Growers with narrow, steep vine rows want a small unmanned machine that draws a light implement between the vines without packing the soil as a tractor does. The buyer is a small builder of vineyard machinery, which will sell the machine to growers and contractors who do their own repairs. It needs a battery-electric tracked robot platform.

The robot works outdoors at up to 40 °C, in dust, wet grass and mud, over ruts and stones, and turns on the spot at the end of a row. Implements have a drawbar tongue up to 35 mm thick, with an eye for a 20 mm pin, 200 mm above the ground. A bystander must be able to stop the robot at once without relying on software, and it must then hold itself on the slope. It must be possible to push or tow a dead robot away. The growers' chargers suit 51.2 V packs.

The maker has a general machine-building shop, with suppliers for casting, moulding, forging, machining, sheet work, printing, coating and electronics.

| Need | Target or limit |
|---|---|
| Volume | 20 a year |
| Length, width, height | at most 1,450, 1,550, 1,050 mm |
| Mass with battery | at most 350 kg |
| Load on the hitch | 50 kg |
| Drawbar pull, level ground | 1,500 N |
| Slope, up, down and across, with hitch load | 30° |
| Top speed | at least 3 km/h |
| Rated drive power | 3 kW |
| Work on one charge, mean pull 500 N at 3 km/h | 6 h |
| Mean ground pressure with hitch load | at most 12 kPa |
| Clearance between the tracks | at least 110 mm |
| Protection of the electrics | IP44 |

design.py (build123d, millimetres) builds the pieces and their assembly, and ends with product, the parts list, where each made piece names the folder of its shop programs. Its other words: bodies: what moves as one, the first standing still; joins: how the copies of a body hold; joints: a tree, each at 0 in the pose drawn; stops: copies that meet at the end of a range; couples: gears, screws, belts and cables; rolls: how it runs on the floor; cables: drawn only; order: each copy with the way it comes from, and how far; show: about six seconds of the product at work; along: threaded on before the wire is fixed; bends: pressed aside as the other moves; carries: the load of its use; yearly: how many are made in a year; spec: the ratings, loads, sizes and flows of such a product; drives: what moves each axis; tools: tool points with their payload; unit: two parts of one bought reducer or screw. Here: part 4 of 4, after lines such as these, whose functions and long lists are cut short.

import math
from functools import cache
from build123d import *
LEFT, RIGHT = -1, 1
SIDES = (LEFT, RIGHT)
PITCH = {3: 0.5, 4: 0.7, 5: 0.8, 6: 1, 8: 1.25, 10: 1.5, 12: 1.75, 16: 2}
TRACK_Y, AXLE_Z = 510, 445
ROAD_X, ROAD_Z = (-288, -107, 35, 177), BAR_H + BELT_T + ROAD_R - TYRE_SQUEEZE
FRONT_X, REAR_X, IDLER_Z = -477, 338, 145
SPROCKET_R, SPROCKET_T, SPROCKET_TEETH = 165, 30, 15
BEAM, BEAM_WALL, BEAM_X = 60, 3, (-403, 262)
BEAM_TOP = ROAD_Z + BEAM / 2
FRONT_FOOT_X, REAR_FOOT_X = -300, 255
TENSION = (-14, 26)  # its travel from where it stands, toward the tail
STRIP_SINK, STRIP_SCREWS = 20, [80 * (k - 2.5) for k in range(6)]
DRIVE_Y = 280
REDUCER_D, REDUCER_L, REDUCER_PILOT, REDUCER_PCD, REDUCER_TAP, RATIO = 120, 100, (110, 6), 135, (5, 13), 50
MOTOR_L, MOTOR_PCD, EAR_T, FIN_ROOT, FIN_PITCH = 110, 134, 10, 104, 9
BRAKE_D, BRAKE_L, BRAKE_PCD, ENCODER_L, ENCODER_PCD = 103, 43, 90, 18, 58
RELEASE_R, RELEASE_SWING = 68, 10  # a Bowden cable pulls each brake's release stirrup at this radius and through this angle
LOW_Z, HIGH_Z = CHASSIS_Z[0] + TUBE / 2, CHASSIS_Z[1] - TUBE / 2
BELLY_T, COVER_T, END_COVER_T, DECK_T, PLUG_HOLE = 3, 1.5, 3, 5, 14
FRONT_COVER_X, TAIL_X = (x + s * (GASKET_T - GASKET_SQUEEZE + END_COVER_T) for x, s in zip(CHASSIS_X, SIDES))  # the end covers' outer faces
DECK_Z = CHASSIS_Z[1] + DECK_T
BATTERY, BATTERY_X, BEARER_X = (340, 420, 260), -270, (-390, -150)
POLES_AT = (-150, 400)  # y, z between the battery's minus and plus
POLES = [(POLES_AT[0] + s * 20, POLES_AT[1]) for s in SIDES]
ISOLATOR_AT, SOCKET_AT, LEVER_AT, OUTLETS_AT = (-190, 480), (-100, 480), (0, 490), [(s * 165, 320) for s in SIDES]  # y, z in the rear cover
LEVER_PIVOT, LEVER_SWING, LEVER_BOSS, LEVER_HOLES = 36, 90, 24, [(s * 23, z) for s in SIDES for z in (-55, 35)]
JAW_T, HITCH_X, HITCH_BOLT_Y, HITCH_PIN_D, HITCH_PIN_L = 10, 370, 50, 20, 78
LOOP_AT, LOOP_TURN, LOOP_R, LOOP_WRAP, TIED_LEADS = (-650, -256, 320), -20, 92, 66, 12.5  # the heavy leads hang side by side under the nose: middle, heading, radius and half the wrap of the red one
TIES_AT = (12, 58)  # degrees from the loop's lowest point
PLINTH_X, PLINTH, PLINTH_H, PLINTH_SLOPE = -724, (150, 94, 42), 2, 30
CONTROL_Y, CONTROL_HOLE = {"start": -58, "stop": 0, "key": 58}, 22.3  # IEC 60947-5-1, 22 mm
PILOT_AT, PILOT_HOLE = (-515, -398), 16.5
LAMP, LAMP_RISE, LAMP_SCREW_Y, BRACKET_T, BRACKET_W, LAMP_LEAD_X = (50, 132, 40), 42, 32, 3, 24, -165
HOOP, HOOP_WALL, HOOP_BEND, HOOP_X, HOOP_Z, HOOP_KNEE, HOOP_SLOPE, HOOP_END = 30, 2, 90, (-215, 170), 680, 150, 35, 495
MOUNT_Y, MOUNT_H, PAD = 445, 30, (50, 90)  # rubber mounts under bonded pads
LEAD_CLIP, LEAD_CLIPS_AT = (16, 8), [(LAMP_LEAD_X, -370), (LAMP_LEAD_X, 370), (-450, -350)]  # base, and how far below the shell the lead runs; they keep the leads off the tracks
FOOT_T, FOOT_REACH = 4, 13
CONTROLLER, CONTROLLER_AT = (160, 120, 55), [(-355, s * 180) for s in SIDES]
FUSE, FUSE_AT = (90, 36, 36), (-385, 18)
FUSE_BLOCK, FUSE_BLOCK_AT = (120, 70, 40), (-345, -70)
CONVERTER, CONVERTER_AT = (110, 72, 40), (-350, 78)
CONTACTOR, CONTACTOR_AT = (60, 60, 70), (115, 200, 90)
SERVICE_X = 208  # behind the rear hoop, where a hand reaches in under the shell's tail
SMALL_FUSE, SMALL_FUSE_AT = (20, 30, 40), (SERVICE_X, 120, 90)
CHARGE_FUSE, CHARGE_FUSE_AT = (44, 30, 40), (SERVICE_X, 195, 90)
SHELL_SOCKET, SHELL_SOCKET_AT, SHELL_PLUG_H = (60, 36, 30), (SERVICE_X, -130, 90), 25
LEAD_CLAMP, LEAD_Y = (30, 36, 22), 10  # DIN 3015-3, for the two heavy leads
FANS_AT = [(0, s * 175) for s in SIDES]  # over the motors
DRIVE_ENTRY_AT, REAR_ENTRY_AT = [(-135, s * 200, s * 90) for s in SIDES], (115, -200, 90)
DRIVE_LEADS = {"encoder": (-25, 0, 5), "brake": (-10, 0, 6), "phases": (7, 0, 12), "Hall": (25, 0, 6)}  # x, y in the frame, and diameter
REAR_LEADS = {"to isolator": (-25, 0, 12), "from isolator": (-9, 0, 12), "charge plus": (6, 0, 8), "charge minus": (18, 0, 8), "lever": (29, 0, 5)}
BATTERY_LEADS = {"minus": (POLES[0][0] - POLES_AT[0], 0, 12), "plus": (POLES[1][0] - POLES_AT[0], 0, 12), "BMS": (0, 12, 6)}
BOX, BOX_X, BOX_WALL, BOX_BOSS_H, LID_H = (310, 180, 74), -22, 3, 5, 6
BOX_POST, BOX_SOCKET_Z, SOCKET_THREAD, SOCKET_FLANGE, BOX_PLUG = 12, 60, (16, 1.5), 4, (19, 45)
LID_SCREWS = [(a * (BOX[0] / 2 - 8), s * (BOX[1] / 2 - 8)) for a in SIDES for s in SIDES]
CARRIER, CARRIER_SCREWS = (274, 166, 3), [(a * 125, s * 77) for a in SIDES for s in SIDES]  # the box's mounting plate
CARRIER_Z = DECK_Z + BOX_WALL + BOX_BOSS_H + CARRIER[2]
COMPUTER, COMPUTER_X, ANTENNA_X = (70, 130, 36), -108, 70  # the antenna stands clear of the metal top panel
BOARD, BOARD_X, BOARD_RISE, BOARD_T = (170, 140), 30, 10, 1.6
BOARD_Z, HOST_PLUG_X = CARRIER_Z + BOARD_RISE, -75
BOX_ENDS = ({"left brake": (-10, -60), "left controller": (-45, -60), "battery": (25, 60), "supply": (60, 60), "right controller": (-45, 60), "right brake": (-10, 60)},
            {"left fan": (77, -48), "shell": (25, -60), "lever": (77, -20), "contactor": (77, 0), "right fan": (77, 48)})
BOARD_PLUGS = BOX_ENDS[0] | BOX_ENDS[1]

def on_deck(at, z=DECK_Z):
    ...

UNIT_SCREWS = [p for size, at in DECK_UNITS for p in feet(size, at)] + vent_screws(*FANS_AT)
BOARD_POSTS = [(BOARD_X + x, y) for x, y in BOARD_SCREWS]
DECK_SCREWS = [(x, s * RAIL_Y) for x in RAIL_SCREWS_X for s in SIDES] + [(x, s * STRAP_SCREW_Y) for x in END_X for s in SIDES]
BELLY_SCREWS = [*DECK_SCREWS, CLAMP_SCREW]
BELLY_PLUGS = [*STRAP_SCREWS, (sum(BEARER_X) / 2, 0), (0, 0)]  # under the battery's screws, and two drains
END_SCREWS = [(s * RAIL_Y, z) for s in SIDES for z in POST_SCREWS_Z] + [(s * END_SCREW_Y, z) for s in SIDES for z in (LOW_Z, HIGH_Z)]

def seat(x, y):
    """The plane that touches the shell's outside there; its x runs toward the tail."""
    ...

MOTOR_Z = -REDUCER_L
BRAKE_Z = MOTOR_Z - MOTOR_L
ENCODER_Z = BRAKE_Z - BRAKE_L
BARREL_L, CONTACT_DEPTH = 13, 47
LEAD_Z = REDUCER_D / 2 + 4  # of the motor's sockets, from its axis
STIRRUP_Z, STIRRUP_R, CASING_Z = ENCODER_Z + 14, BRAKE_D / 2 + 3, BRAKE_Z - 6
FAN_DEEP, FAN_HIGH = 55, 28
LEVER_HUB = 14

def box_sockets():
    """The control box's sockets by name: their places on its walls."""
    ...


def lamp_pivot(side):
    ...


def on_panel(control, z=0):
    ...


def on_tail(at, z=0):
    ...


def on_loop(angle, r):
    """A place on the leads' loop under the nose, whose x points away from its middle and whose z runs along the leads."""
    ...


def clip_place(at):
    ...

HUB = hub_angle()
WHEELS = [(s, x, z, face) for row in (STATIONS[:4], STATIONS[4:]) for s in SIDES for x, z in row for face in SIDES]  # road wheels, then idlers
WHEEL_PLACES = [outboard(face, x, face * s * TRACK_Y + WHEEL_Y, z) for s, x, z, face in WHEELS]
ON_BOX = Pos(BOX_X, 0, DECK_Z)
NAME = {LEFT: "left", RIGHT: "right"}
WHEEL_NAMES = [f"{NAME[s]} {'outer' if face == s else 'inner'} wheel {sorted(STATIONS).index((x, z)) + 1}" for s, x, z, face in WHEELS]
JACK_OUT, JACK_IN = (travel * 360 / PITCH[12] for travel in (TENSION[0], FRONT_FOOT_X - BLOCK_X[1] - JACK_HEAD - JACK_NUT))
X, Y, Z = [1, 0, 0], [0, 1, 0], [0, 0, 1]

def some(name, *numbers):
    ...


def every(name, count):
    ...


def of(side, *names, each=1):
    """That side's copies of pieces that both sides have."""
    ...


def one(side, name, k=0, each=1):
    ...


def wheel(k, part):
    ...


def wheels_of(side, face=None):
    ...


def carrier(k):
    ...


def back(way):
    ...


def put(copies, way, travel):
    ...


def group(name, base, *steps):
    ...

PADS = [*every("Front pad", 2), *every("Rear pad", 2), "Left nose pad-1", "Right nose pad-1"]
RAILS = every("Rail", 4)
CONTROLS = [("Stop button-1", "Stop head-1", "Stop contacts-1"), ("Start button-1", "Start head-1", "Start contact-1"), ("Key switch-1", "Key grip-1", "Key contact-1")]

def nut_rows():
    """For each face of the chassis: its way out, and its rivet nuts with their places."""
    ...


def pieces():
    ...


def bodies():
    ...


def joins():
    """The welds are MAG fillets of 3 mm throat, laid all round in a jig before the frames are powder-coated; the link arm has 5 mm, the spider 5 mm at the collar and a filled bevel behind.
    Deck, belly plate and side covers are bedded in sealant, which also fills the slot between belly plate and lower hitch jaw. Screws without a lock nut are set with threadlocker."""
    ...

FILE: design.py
def joints():
    found = [{"name": "release lever", "type": "hinge", "on": "frame", "moves": "release lever", "at": list(on_tail(LEVER_AT, LEVER_PIVOT).position), "axis": back(Y), "range": [0, LEVER_SWING],
              "holds_by": ["Release lever-1", "Release handle-1"]}]
    for s in SIDES:
        side, axis = NAME[s], {"on": "frame", "at": [0, s * TRACK_Y, AXLE_Z], "axis": back(Y)}
        screw = {"type": "screw", "at": [FRONT_FOOT_X, s * TRACK_Y, BEAM_TOP + BEAM / 2], "axis": X, "pitch": PITCH[12]}
        found += [{"name": f"{side} sprocket", "type": "hinge", "moves": f"{side} sprocket", **axis},
                  {"name": f"{side} rotor", "type": "hinge", "moves": f"{side} rotor", **axis, "at": [0, s * (DRIVE_Y + MOTOR_Z), AXLE_Z]},
                  {"name": f"{side} release", "type": "hinge", "on": "frame", "moves": f"{side} release", "at": [0, s * (DRIVE_Y + STIRRUP_Z), AXLE_Z], "axis": [0, 0, s], "range": [0, RELEASE_SWING]},
                  {"name": f"{side} jack", "on": "frame", "moves": f"{side} jack", **screw, "range": [JACK_OUT, JACK_IN],
                   "after": {f"{side} lock nut": -JACK_IN, f"{side} tensioner": TENSION[0]}, "holds_by": [one(s, "Jack nut"), one(s, "Leg foot", 0, 2)]},
                  {"name": f"{side} lock nut", "on": f"{side} jack", "moves": f"{side} lock nut", **screw, "range": [-JACK_IN, 0]},
                  {"name": f"{side} tensioner", "type": "slide", "on": "frame", "moves": f"{side} tensioner", "at": [FRONT_X, s * TRACK_Y, IDLER_Z], "axis": X, "range": list(TENSION),
                   "after": {f"{side} lock nut": -JACK_IN, f"{side} jack": JACK_IN}, "holds_by": [one(s, "Front cheek", 0, 2), one(s, "Tension block")]}]
    return found + [{"name": name, "type": "hinge", "on": carrier(k), "moves": name, "at": list(WHEEL_PLACES[k].position), "axis": back(Y)} for k, name in enumerate(WHEEL_NAMES)]


def chassis_order():
    steps = [{"put": RAILS[:1]}, put(["Front tube-1", *every("Bearer", 2), "Hitch tube-1"], Z, 60), put(RAILS[1], Y, 20), put(every("Post", 4) + every("Drive plate", 2), Z, 30),
             put(RAILS[2:], Z, 20), put(["Front tube-2", *every("Hoop tube", 2), "Rear tube-1"], Z, 60), put(every("Tow lug", 4), back(X), 20), *(put(of(s, "Anchor lug", each=2), [0, s, 0], 20) for s in SIDES),
             *(put([copy for copy, _ in row], way, 20) for way, row in nut_rows())]
    for s in SIDES:
        steps += [put(of(s, "Side cover"), [0, s, 0], 120), put(of(s, "Side screw", "Plate screw", each=4), [0, s, 0], 20),
                  put(f"{NAME[s].title()} nose bracket-1", [0, s, 0], 20), put(of(s, "Nose bracket screw", each=2), [0, s, 0], 25),
                  put(of(s, "Tow sleeve"), back(X), 50), put(of(s, "Tow bolt"), [0, s, 0], 90), put(of(s, "Tow nut"), [0, -s, 0], 40)]
    return steps + [put("Hitch jaw-1", back(Z), 20), put(every("Hitch sleeve", 2), Z, 50), put("Hitch jaw-2", X, 70), put(every("Hitch bolt", 2), Z, 90), put(every("Hitch nut", 2), back(Z), 30),
                    put("Belly plate-1", back(Z), 90), put(every("Belly screw", len(BELLY_SCREWS)), back(Z), 20)]


def drive_order(s):
    out, inward, side = [0, s, 0], [0, -s, 0], NAME[s]
    keyway_side = [math.cos(math.radians(HUB)), 0, math.sin(math.radians(HUB))]
    cups, cones, keys = (of(s, name, each=2) for name in ("Taper cup", "Taper cone", "Key"))
    return [group(f"{side} shaft", of(s, "Drive shaft"), put(cones[0], out, 175), put(of(s, "Cone spacer"), out, 155), put(of(s, "Bearing shim"), out, 80), put(keys[0], keyway_side, 10)),
            group(f"{side} wheel hub", of(s, "Wheel hub"), put(of(s, "Wheel stud", each=4), inward, 45)),
            group(f"{side} drive", of(s, "Hub housing"), put(cups[0], inward, 45), put(cups[1], out, 45), put(f"@{side} shaft", inward, 195), put(cones[1], out, 80),
                  put(keys[1], keyway_side, 10), put(of(s, "Hub seal"), out, 60), put(f"@{side} wheel hub", out, 65), put(of(s, "End washer"), out, 30), put(of(s, "Hub bolt"), out, 60),
                  put(of(s, "Reducer case", "Reducer output", "Reducer input"), inward, 65), put(of(s, "Reducer screw", each=8), inward, 110),
                  put(of(s, "Motor stator", "Motor rotor"), inward, 45), put(of(s, "Motor screw", each=4), inward, 125),
                  put(of(s, "Brake body", "Brake disc", "Brake stirrup"), inward, 60), put(of(s, "Brake screw", each=3), inward, 60),
                  put(of(s, "Encoder"), inward, 20), put(of(s, "Encoder screw", each=2), inward, 25)),
            put(f"@{side} drive", out, 300), put(of(s, "Housing screw", each=6), out, 40)]


def track_order(s):
    out, inward, side = [0, s, 0], [0, -s, 0], NAME[s]
    axles, feet_, cheeks = of(s, "Wheel axle", each=6), of(s, "Leg foot", each=2), of(s, "Front cheek", "Rear cheek", each=2)
    inner, outer = (of(s, f"{name} bearing inner ring", f"{name} bearing outer ring") for name in ("Main", "Axle"))
    clips = of(s, "Bore circlip", each=2)
    steps = [put(of(s, "Beam end", each=2), back(Z), 10), put(axles[:4], out, 130), put(feet_, Z, 10), put(of(s, "Link arm"), inward, 50), put(cheeks[::2], back(Y), 10), put(cheeks[1::2], Y, 10), put(axles[5], out, 140),
             put(of(s, "Front leg", "Rear leg"), Z, 20), put(of(s, "Axle housing"), Z, 40),
             put(clips[0], out, 45), put(outer, out, 40), put(clips[1], out, 25), put(of(s, "Bearing spacer"), inward, 120), put(inner, inward, 40), put(of(s, "Axle seal"), inward, 15),
             put(f"@{side} axle", inward, 165), put(of(s, "Axle shim"), out, 25), put(of(s, "Circlip"), out, 20), put(f"@{side} cap", out, 15), put(of(s, "Cap screw", each=6), out, 20),
             put(of(s, "Strip nut", each=len(STRIP_SCREWS)), back(Z), 20), put(of(s, "Guide strip"), back(Z), 10), put(of(s, "Strip screw", each=len(STRIP_SCREWS)), back(Z), 30),
             put(f"@{side} jack", back(X), 245), put(f"@{side} tensioner", back(X), 180)]
    front, rear = ([f"Link {part}-{SIDES.index(s) + k}" for part in ("rubber", "washer", "nut")] for k in (1, 3))
    steps += [put(f"@{side} link", X, 65), *(put(copy, back(X), 45) for copy in front),
              *(put([f"Backing washer-{k + 1}" for k in wheels_of(s, face)], [0, face, 0], 25) for face in SIDES)]
    # The endless belt is laid round the bare frame, where it hangs slack, and the wheels slide on over its guide teeth; the front idlers come last, with the tensioner back
    steps += [{"put": of(s, "Belt"), "in_place": "wound"}]
    for k in sorted(wheels_of(s), key=lambda k: carrier(k) != "frame"):
        way = [0, WHEELS[k][3], 0]
        steps += [put([wheel(k, part) for part in ("core", "tyre", "inner ring")], way, 120), *(put(f"Wheel {part}-{k + 1}", way, 120) for part in ("washer", "bolt", "cap"))]
    steps += [put(of(s, "Clamp bolt"), out, 250), put(of(s, "Clamp nut"), inward, 170)]
    return [group(f"{side} axle", of(s, "Main axle"), put(of(s, "Spider"), inward, 20), put(of(s, "Sprocket"), out, 10),
                  put(of(s, "Sprocket sleeve", each=4), out, 35), put(of(s, "Sprocket washer", each=4), out, 15), put(of(s, "Sprocket screw", each=4), out, 45)),
            group(f"{side} cap", of(s, "Hub cap"), put(of(s, "Cap O-ring"), inward, 10)),
            group(f"{side} jack", of(s, "Jack bolt"), put(of(s, "Jack nut"), X, 40)),
            group(f"{side} tensioner", of(s, "Tension block"), put(axles[4], out, 130)),
            group(f"{side} link", of(s, "Link rod"), put(of(s, "Jam nut"), X, 40), put(of(s, "Rod end"), X, 35), *(put(copy, back(X), 95) for copy in rear[::-1])),
            group(f"{side} track", of(s, "Track beam"), *steps),
            put(f"@{side} track", out, 420), put(of(s, "Wheel nut", each=4), out, 20), put(of(s, "Anchor bolt"), Z, 60), put(of(s, "Anchor nut"), back(Z), 30)]


def electrics_order():
    """The bay is wired from its two open ends, with deck and units in place; the end covers come last, and the rear one has slack in its leads to be drawn off."""
    ends = [(back(X), range(1, len(BOX_ENDS[0]) + 1)), (X, range(len(BOX_ENDS[0]) + 1, len(box_sockets()) + 1))]
    sockets = [step for way, row in ends for step in (put(some("Box socket", *row), way, 20), put(some("Box nut", *row), back(way), 15))]
    end_screws = every("End screw", 2 * len(END_SCREWS))
    lamps = [step for s in SIDES for up in [list(seat(HOOP_X[0], s * MOUNT_Y).z_dir)] for step in (
        put(of(s, "Lamp grommet"), seat(LAMP_LEAD_X, s * MOUNT_Y).z_dir, 15), put(of(s, "Lamp bracket"), up, 10), put(of(s, "Bracket screw", each=2), up, 25), put(of(s, "Lamp housing", "Lamp lens"), up, 60),
        *(put(screw, [0, a, 0], 15) for a, screw in zip(SIDES, of(s, "Lamp screw", each=2))))]
    nose = seat(PLINTH_X, 0).z_dir
    return [*(group(f"strap {k}", of(s, "Battery strap"), put(of(s, "Strap nut", each=2), back(Z), 20), put(of(s, "Strap pad", each=2), back(Z), 10)) for k, s in enumerate(SIDES, 1)),
            group("battery", "Battery tray-1", put(every("Tray pad", 4), Z, 30), put("Battery-1", Z, 35), put("@strap 1", Z, 280), put("@strap 2", Z, 280)),
            put("@battery", back(X), 450), put(every("Strap screw", 4), back(Z), 70), put(every("Belly plug", len(BELLY_PLUGS)), back(Z), 15),
            put("Deck-1", Z, 90), put(every("Deck screw", len(DECK_SCREWS)), Z, 20), put(every("Filter fan", 2), Z, 70),
            put([*every("Motor controller", 2), "Main fuse-1", "Fuse block-1", "Converter fuse-1", "Charge fuse-1", "Contactor-1", "Converter-1", "Shell socket-1", "Lead clamp-1", *every("Drive entry", 2), "Rear entry-1"], Z, 20),
            put("Clamp screw-1", Z, 45), put("Control box-1", Z, 20), put(every("Unit screw", len(UNIT_SCREWS)), Z, 80),
            put("Mounting plate-1", Z, 90), put(every("Mounting screw", len(CARRIER_SCREWS)), Z, 90), put(["Computer-1", *every("Standoff", len(BOARD_POSTS))], Z, 90), put(every("Computer screw", 4), Z, 90),
            put("Control board-1", Z, 90), put(every("Board screw", len(BOARD_POSTS)), Z, 90), *sockets,
            group("control lid", "Control lid-1", put("Antenna-1", Z, 20), put("Antenna nut-1", back(Z), 30)), put("@control lid", Z, 30), put(every("Lid screw", len(LID_SCREWS)), Z, 20),
            *(step for k, s in enumerate(SIDES, 1) for step in (
                group(f"hoop {k}", f"Hoop-{k}", *(put(plate, [0, a, 0], 10) for a, plate in zip(SIDES, of(s, "Hoop plate", each=2)))), put(f"@hoop {k}", Z, 20))),
            put(every("Hoop screw", 4), Z, 55), *(put(some("Box plug", *row), way, 20) for way, row in ends),
            group("front cover", "Front cover-1", put(every("Cover nut", 2), X, 10), put("Front gasket-1", X, 10)), put("@front cover", back(X), 200), put(end_screws[:len(END_SCREWS)], back(X), 25),
            put("Battery entry-1", back(X), 20), put(every("Cover screw", 2), back(X), 15), {"put": every("Cable tie", len(TIES_AT)), "in_place": "tied"},
            group("rear cover", "Rear cover-1", put(every("Cover nut", 10)[2:] + every("Lever nut", 4), back(X), 10), put("Rear gasket-1", back(X), 10),
                  put(every("Outlet filter", 2), X, 25), put(every("Cover screw", 10)[2:], X, 20), put(["Release lever-1", "Release handle-1"], X, 20), put(every("Lever screw", 4), X, 20),
                  put("Isolator-1", back(X), 25), put("Isolator nut-1", X, 25), put("Isolator knob-1", X, 15), put("Charge socket-1", X, 40), put("Socket nut-1", back(X), 40)),
            put("@rear cover", X, 160), put(end_screws[len(END_SCREWS):], X, 25), put("Hitch pin-1", Z, 90), put("R-clip-1", back(Y), 50),
            group("top panel", "Top panel-1", *(put([body, head], Z, 20) for body, head, _ in CONTROLS), put(every("Control nut", 3), back(Z), 20), put([control[2] for control in CONTROLS], back(Z), 10)),
            *(group(pad, pad, put(f"Mount insert-{k}", back(Z), 20), *([put(of(SIDES[k - 1], "Lamp insert", each=2), seat(HOOP_X[0], MOUNT_Y).z_dir, 20)] if k <= 2 else [])) for k, pad in enumerate(PADS, 1)),
            group("shell", "Shell-1", *(put(f"@{pad}", back(Z), 20) for pad in PADS), put(every("Rubber mount", len(PADS)), back(Z), 30),
                  put(every("Mount shoe", 4), back(Z), 20), put(every("Mount screw", 4), back(Z), 20), put(every("Lead clip", len(LEAD_CLIPS_AT)), back(Z), 20),
                  put("Nose insert-1", nose, 10), put(every("Insert washer", 2), -nose, 10), put(every("Insert screw", 2), -nose, 20),
                  put("Panel gasket-1", Z, 10), put("@top panel", Z, 55), put(every("Sealing washer", 4), Z, 10), put(every("Panel screw", 4), Z, 25),
                  put(every("Panel washer", 4), back(Z), 20), put(every("Panel nut", 4), back(Z), 20),
                  put("Pilot lamp-1", seat(*PILOT_AT).z_dir, 35), put("Pilot nut-1", -seat(*PILOT_AT).z_dir, 30), *lamps),
            put("@shell", Z, 450), *(put(some("Shoe screw", k, k + 2), [0, s, 0], 20) for k, s in enumerate(SIDES, 1)), put(every("Nose screw", 2), back(Z), 25), put("Shell plug-1", Z, 20)]


def order():
    return [*chassis_order(), *(step for part in (drive_order, track_order) for s in SIDES for step in part(s)), *electrics_order()]


def cable(d, colour, *corners, ends=("frame", "frame")):
    """Runs from corner to corner, and rounds each with four diameters' radius, or with the one that follows its x, y and z."""
    radii, corners = [c[3] if len(c) > 3 else 4 * d for c in map(tuple, corners)], [Vector(tuple(c)[:3]) for c in corners]
    ways = [(b - a).normalized() for a, b in zip(corners, corners[1:])]
    lengths = [(b - a).length for a, b in zip(corners, corners[1:])]
    wanted = [0, *(r * math.tan(math.radians(u.get_angle(v)) / 2) for r, u, v in zip(radii[1:], ways, ways[1:])), 0]
    room = [min(1, length / (a + b or 1)) for length, a, b in zip(lengths, wanted, wanted[1:])]
    backs = [0, *(t * min(pair) for t, pair in zip(wanted[1:], zip(room, room[1:]))), 0]
    points = []
    for k, way in enumerate(ways):
        for point in (corners[k] + way * backs[k], corners[k + 1] - way * backs[k + 1]):
            if not points or (point - Vector(points[-1][1])).length > 1:
                points.append(["frame", list(point), list(way)])
    points[0][0], points[-1][0] = ends
    return {"d": d, "finish": f"{colour} rubber", "through": points}


def arch(start, end, z, *between):
    """Up from one terminal, level at z, and down onto the other."""
    return [start, *((p[0], p[1], z) for p in (start, *between, end)), end]


def terminal(size, at, x=0, y=0):
    """A point on top of a unit, so far from its middle."""
    return at[0] + x, at[1] + y, DECK_Z + size[2]


def way_in(at, lead, *heights):
    """Points in line with a lead's insert in an entry frame of the deck."""
    return [tuple((on_deck(at, z) * Pos(lead[:2])).position) for z in heights]


def to_box(name, reach=30):
    """Straight into that plug of the control box."""
    plug = ON_BOX * box_sockets()[name] * Pos(0, 0, SOCKET_FLANGE + BOX_PLUG[1])
    return [tuple((plug * Pos(0, 0, z)).position) for z in (reach, 0)]


def nose_loop(r, *legs):
    """Down the loop's rear leg, round it, and up its front leg."""
    corners = [(*on_loop(s * LOOP_WRAP / 2, r / math.cos(math.radians(LOOP_WRAP / 2))).position, r) for s in (1, -1)]
    rear, front = ((on_loop(s * LOOP_WRAP, r) * Pos(0, 0, s * leg)).position for s, leg in zip((1, -1), legs))
    return [rear, *corners, front]


def power_leads():
    """The battery's two loop under the nose."""
    (minus, plus), pole_x, clamped = POLES, BATTERY_X - BATTERY[0] / 2 - 15, DECK_Z + LEAD_CLAMP[2] / 2
    block, contactor = (lambda x, y, size=size, at=at: terminal(size, at, x, y) for size, at in ((FUSE_BLOCK, FUSE_BLOCK_AT), (CONTACTOR, CONTACTOR_AT)))
    rear = lambda name, *heights: way_in(REAR_ENTRY_AT, REAR_LEADS[name], *heights)
    isolator = lambda y, z: [(TAIL_X - 35, ISOLATOR_AT[0] + y, height) for height in (z, ISOLATOR_AT[1] - 30)]
    socket = lambda y, z: [(TAIL_X - 70, SOCKET_AT[0] + y, z), *((TAIL_X - x, SOCKET_AT[0] + y, SOCKET_AT[1]) for x in (70, BARREL_L + 16))]
    found = [
        cable(12, "#e0303a", (pole_x, *plus), (-630, *plus), *nose_loop(LOOP_R, 75, 65), (-590, LEAD_Y, clamped), (FUSE_AT[0] - FUSE[0] / 2, LEAD_Y, clamped)),
        cable(12, "black", (pole_x, *minus), (-590, *minus), *nose_loop(LOOP_R + TIED_LEADS, 60, 65), (-735, -130, 450), (-640, -LEAD_Y, clamped), (-425, -LEAD_Y, clamped), *arch((-425, -LEAD_Y, 0), block(-50, -25), 680)[1:]),
        cable(12, "red", *arch(terminal(FUSE, FUSE_AT, 30), *rear("to isolator", 300), 715, (-250, -120), (10, -120)), *isolator(-15, 300)),
        cable(12, "red", *isolator(15, 320)[::-1], *arch(*rear("from isolator", 320), contactor(0, -18), 735)),
        cable(12, "red", *arch(contactor(-15, 15), block(48, 20), 730, (-150, 120))),
        cable(8, "red", *arch(contactor(18, -18), terminal(CHARGE_FUSE, CHARGE_FUSE_AT, 0, 12), 700)),
        cable(8, "red", *arch(terminal(CHARGE_FUSE, CHARGE_FUSE_AT, 0, -12), *rear("charge plus", 300), 715, (SERVICE_X - 20, 0)), *socket(-5, 300)),
        cable(8, "black", *arch(block(-5, -25), *rear("charge minus", 280), 704, (-240, -105), (30, -105)), *socket(5, 280)),
        cable(4, "red", *arch(contactor(18, -25), terminal(SMALL_FUSE, SMALL_FUSE_AT, 0, 5), 680)),
        cable(4, "red", *arch(terminal(SMALL_FUSE, SMALL_FUSE_AT, 0, -5), terminal(CONVERTER, CONVERTER_AT, 35, 28), 690, (130, 104))),
        cable(4, "black", *arch(terminal(CONVERTER, CONVERTER_AT, -25, -28), block(-28, 25), 648)),
    ]
    for colour, outlets in (("red", (30, 15)), ("black", (-20, -35))):
        found += [cable(10, colour, *arch(block(x, 10), terminal(CONTROLLER, at, x + 10, -s * 45), 685)) for s, at, x in zip(SIDES, CONTROLLER_AT, outlets)]
    return found

def drive_leads(s):
    side, at, entry, socket_z = NAME[s], CONTROLLER_AT[SIDES.index(s)], DRIVE_ENTRY_AT[SIDES.index(s)], DECK_Z + BOX_SOCKET_Z
    down = lambda name, x, z, high: arch(terminal(CONTROLLER, at, x, s * 45), *way_in(entry, DRIVE_LEADS[name], z), high)
    motor_y, brake_y, encoder_y = (s * (DRIVE_Y + z) for z in (MOTOR_Z - MOTOR_L / 2, BRAKE_Z - BRAKE_L / 2, ENCODER_Z - 12))
    lead, brake, pull = AXLE_Z + LEAD_Z, way_in(entry, DRIVE_LEADS["brake"], 500, socket_z + 30), (RELEASE_R, s * (DRIVE_Y + STIRRUP_Z + 5), AXLE_Z)
    lever = [on_tail(LEVER_AT, z).position + Vector(0, s * 5, 0) for z in (-110, FOOT_T, LEVER_PIVOT - LEVER_HUB)]
    fan = terminal((0, 0, FAN_HIGH), FANS_AT[SIDES.index(s)], 50, -s * 58)
    return [
        cable(12, "orange", *down("phases", 45, lead, 700), (-70, motor_y - s * 8, lead), (-14, motor_y - s * 8, lead)),
        cable(6, "grey", *down("Hall", 68, lead, 690), (-55, motor_y + s * 15, lead), (-14, motor_y + s * 15, lead)),
        cable(5, "grey", *down("encoder", 25, 500, 715), (-135, encoder_y, 500), (0, encoder_y, 500), (0, encoder_y, AXLE_Z + 24)),
        cable(6, "grey", (-BRAKE_D / 2, brake_y, AXLE_Z), (-80, brake_y, AXLE_Z), (-80, brake_y, 500), *brake, (-265, s * 110, socket_z + 30), *to_box(f"{side} brake", 39)),
        cable(6, "grey", *arch(terminal(CONTROLLER, at, 68, -s * 45), (*to_box(f"{side} controller", 61)[0][:2], 0), socket_z + 50)[:-1], *to_box(f"{side} controller", 61)),
        cable(4, "grey", *arch(fan, to_box(f"{side} fan")[0], socket_z + 35, (140, s * 110)), to_box(f"{side} fan")[1]),
        cable(6, "black", pull, (RELEASE_R, s * (DRIVE_Y + CASING_Z), AXLE_Z), (RELEASE_R, s * 125, AXLE_Z), (lever[0].X, s * 125, AXLE_Z + 20), *lever, ends=(f"{side} release", "release lever")),
    ]


def shell_leads():
    """From the shell's plug, which a hand reaches from behind once the shell is on."""
    pins = [terminal((0, 0, SHELL_SOCKET[2] + SHELL_PLUG_H), SHELL_SOCKET_AT, x, y) for x in (-8, 8) for y in (-18, 0, 18)]
    found = [cable(5, "grey", *arch(pin, tuple(on_panel(control, -CONTACT_DEPTH).position), 785)) for pin, control in zip(pins, CONTROL_Y)]
    held = [[(clip_place(at) * Pos(0, y * math.copysign(1, at[1]), -LEAD_CLIP[1] - z)).position for y, z in ((-75, 22), (-16, 0), (16, 0))] for at in LEAD_CLIPS_AT]
    for s, pin, clip in zip(SIDES, pins[3::2], held):
        hole = seat(LAMP_LEAD_X, s * MOUNT_Y)
        under, *through = (hole.origin + hole.z_dir * z for z in (-32, -2, 22))
        found += [cable(4, "black", pin, (*pin[:2], 765), (110, s * 250, 765), (-100, s * 250, 765), *clip, under - Vector(0, s * 30, 0), under, *through, lamp_pivot(s).position + Vector(LAMP[0] / 2, 0, 0))]
    pilot = seat(*PILOT_AT)
    return found + [cable(4, "grey", pins[4], (*pins[4][:2], 750), (-230, -240, 750), (-390, -240, 690), *held[2], *(pilot.origin - pilot.z_dir * z + Vector(x, 0, 0) for x, z in ((35, 48), (0, 48), (0, 25))))]


def cables():
    socket_z = DECK_Z + BOX_SOCKET_Z
    bms = (POLES_AT[0], POLES_AT[1] + BATTERY_LEADS["BMS"][1])
    found = [*power_leads(), *drive_leads(LEFT), *drive_leads(RIGHT), *shell_leads(),
             cable(6, "black", (BATTERY_X - BATTERY[0] / 2, *bms), (-548, *bms), (-548, -40, 660), (-290, -12, 660), *to_box("battery", 45)),
             cable(6, "grey", *arch(terminal(CONVERTER, CONVERTER_AT, 48, -28), (*to_box("supply", 50)[0][:2], 0), socket_z + 45)[:-1], *to_box("supply", 50)),
             cable(5, "grey", *arch(terminal(CONTACTOR, CONTACTOR_AT, 0, 24), to_box("contactor", 45)[0], socket_z + 60, (140, 130)), to_box("contactor")[1]),
             cable(6, "grey", (SERVICE_X, SHELL_SOCKET_AT[1] + SHELL_SOCKET[0] / 2, DECK_Z + 22), (SERVICE_X, -70, DECK_Z + 22), (to_box("shell", 60)[0][0], -70, socket_z), *to_box("shell", 60)),
             cable(5, "grey", on_tail(LEVER_AT, -END_COVER_T - 10).position - Vector(0, 0, 8), (215, 0, LEVER_AT[1] - 8), (215, -20, 280), *arch(*way_in(REAR_ENTRY_AT, REAR_LEADS["lever"], 280), to_box("lever", 25)[0], socket_z + 50), to_box("lever")[1]),
             cable(3, "black", (ANTENNA_X - 6, 0, DECK_Z + BOX[2] - 4), (COMPUTER_X, 0, DECK_Z + BOX[2] - 4), (COMPUTER_X, 0, CARRIER_Z + COMPUTER[2] - 8)),
             cable(4, "grey", (COMPUTER_X + COMPUTER[0] / 2, 0, CARRIER_Z + 26), (BOARD_X + HOST_PLUG_X, 0, CARRIER_Z + 26), (BOARD_X + HOST_PLUG_X, 0, BOARD_Z + BOARD_T))]
    for name, (x, y) in BOARD_PLUGS.items():  # inside the box, from each socket to its plug on the board
        tail, inside = ((ON_BOX * box_sockets()[name] * Pos(0, 0, -BARREL_L - z)).position for z in (0, 13))
        near = math.hypot(BOARD_X + x - inside.X, y - inside.Y) < 30
        found += [cable(4, "grey", tail, inside, *((BOARD_X + x, y, z) for z in (socket_z - 24 * near, BOARD_Z + BOARD_T)))]
    return found


def driven(angle):
    """Both sprockets at this angle, and the way that their belts have then laid down."""
    return {"left sprocket": angle, "right sprocket": angle, "roll": math.radians(angle) * SPROCKET_R}


product = {
    "name": "Tracked electric field robot",
    "yearly": 20,
    "pieces": pieces(),
    "bodies": bodies(),
    "joins": joins(),
    "joints": joints(),
    "stops": [{"joint": f"{NAME[s]} tensioner", "at": end, "between": of(s, "Tension block", "Clamp bolt")} for s in SIDES for end in TENSION]
             + [{"joint": "release lever", "at": end, "between": ["Release handle-1", "Release lever-1"]} for end in (0, LEVER_SWING)]
             + [{"joint": f"{NAME[s]} {joint}", "at": end, "between": [one(s, "Jack nut"), met]} for s in SIDES
                for joint, end, met in (("jack", JACK_IN, one(s, "Leg foot", 0, 2)), ("lock nut", 0, one(s, "Leg foot", 0, 2)), ("lock nut", -JACK_IN, one(s, "Jack bolt")))],
    "bends": [[one(s, "Belt"), wheel(k, part)] for s in SIDES for k in wheels_of(s) if carrier(k) != "frame" for part in ("tyre", "core")],  # the front idlers take up the belt's stretch
    "couples": [*({"follows": f"{NAME[s]} rotor", "drive": f"{NAME[s]} sprocket", "ratio": RATIO, "between": of(s, "Reducer input", "Reducer output"), "unit": True} for s in SIDES),
                *({"follows": f"{NAME[s]} release", "drive": "release lever", "ratio": RELEASE_SWING / LEVER_SWING, "cable": True} for s in SIDES),
                *({"follows": WHEEL_NAMES[k], "drive": f"{NAME[s]} sprocket", "between": [wheel(k, "tyre"), one(s, "Sprocket")], "belt": one(s, "Belt")} for s in SIDES for k in wheels_of(s))],
    "drives": [{"joint": f"{NAME[s]} sprocket", "by": of(s, "Motor stator", "Motor rotor"), "rated": 215, "peak": 400, "speed": 360, "brake": True} for s in SIDES],
    "tools": [{"on": "Hitch pin-1", "at": [HITCH_X, 0, LOW_Z], "payload_kg": 50}],
    "rolls": {"along": back(X), "wheels": [[WHEEL_NAMES[k], wheel(k, "tyre")] for k, (s, x, _, face) in enumerate(WHEELS) if face == s and x in (ROAD_X[0], ROAD_X[-1])]},
    # Rails
    #   51.2 V, 66 A rated, 122 A peak: battery with its own fuse, 125 A fuse, isolator, contactor with its precharge resistor, fuse block; 25 mm2 leads, red and black
    #   51.2 V, 33 A rated, 61 A peak: from the fuse block through an 80 A fuse to each motor controller, and back to the block's minus bar; 16 mm2
    #   51.2 V, 3 A: from the isolator's side of the contactor through a 10 A fuse to the converter; 58 V, 40 A: from there through a 50 A fuse to the charge socket; 10 mm2
    #   24 V, 5.5 A of the converter's 10 A: through the board's 7.5 A fuse and the key's relay K1 to the branches, which have 3 A (brakes) and 2 A fuses (key, stop circuit, lamps, fans, logic)
    #   5 V, 0.5 A and 3.3 V, 0.2 A: made on the board, for its gate buffer, controller and CAN transceiver
    # Loads and inputs
    #   each motor, 33 A rated, 61 A peak: its side's 80 A controller, orange phase cable; Hall sensors and thermistor, grey 6 mm cable; encoder, grey 5 mm cable
    #   each controller: J4, J5 (CAN and enable); the battery's BMS: J2 (CAN); computer: J9 (24 V and serial), with the antenna's coax
    #   each brake, 1 A: Q1, Q4 at J6, J3; contactor coil, 0.25 A: Q3 at J8; each of these coils is clamped at 25 V, so that it drops out fast
    #   lamps, 1.5 A: Q2, and pilot lamp: Q5, at J7 through the shell's plug; each fan, 0.5 A: J11, J12, running while the key is on
    #   key switch: feeds K1 from J7, so that without it all 24 V loads are off; start button: input at J7
    #   stop button: contact B feeds both brakes; contact A feeds the coil and the controllers' enable, through the release lever's limit switch at J13
    "cables": cables(),
    "order": order(),
    "show": [{"light": True, "seconds": 0.5}, {"move": driven(450), "seconds": 3}, {"move": driven(0), "seconds": 2.5}],
    "carries": [{"on": ["Hitch pin-1"], "newtons": 500}, {"on": ["Hitch pin-1"], "newtons": 1500, "way": X}],
    "spec": {"grams": 315000, "size": [1280, 1400, 910], "volts": 51.2, "watts": 3000, "run_hours": 6, "ip": 44,
             "loads": [{"joint": f"{NAME[s]} sprocket", "newton_metres": 400} for s in SIDES]},
}
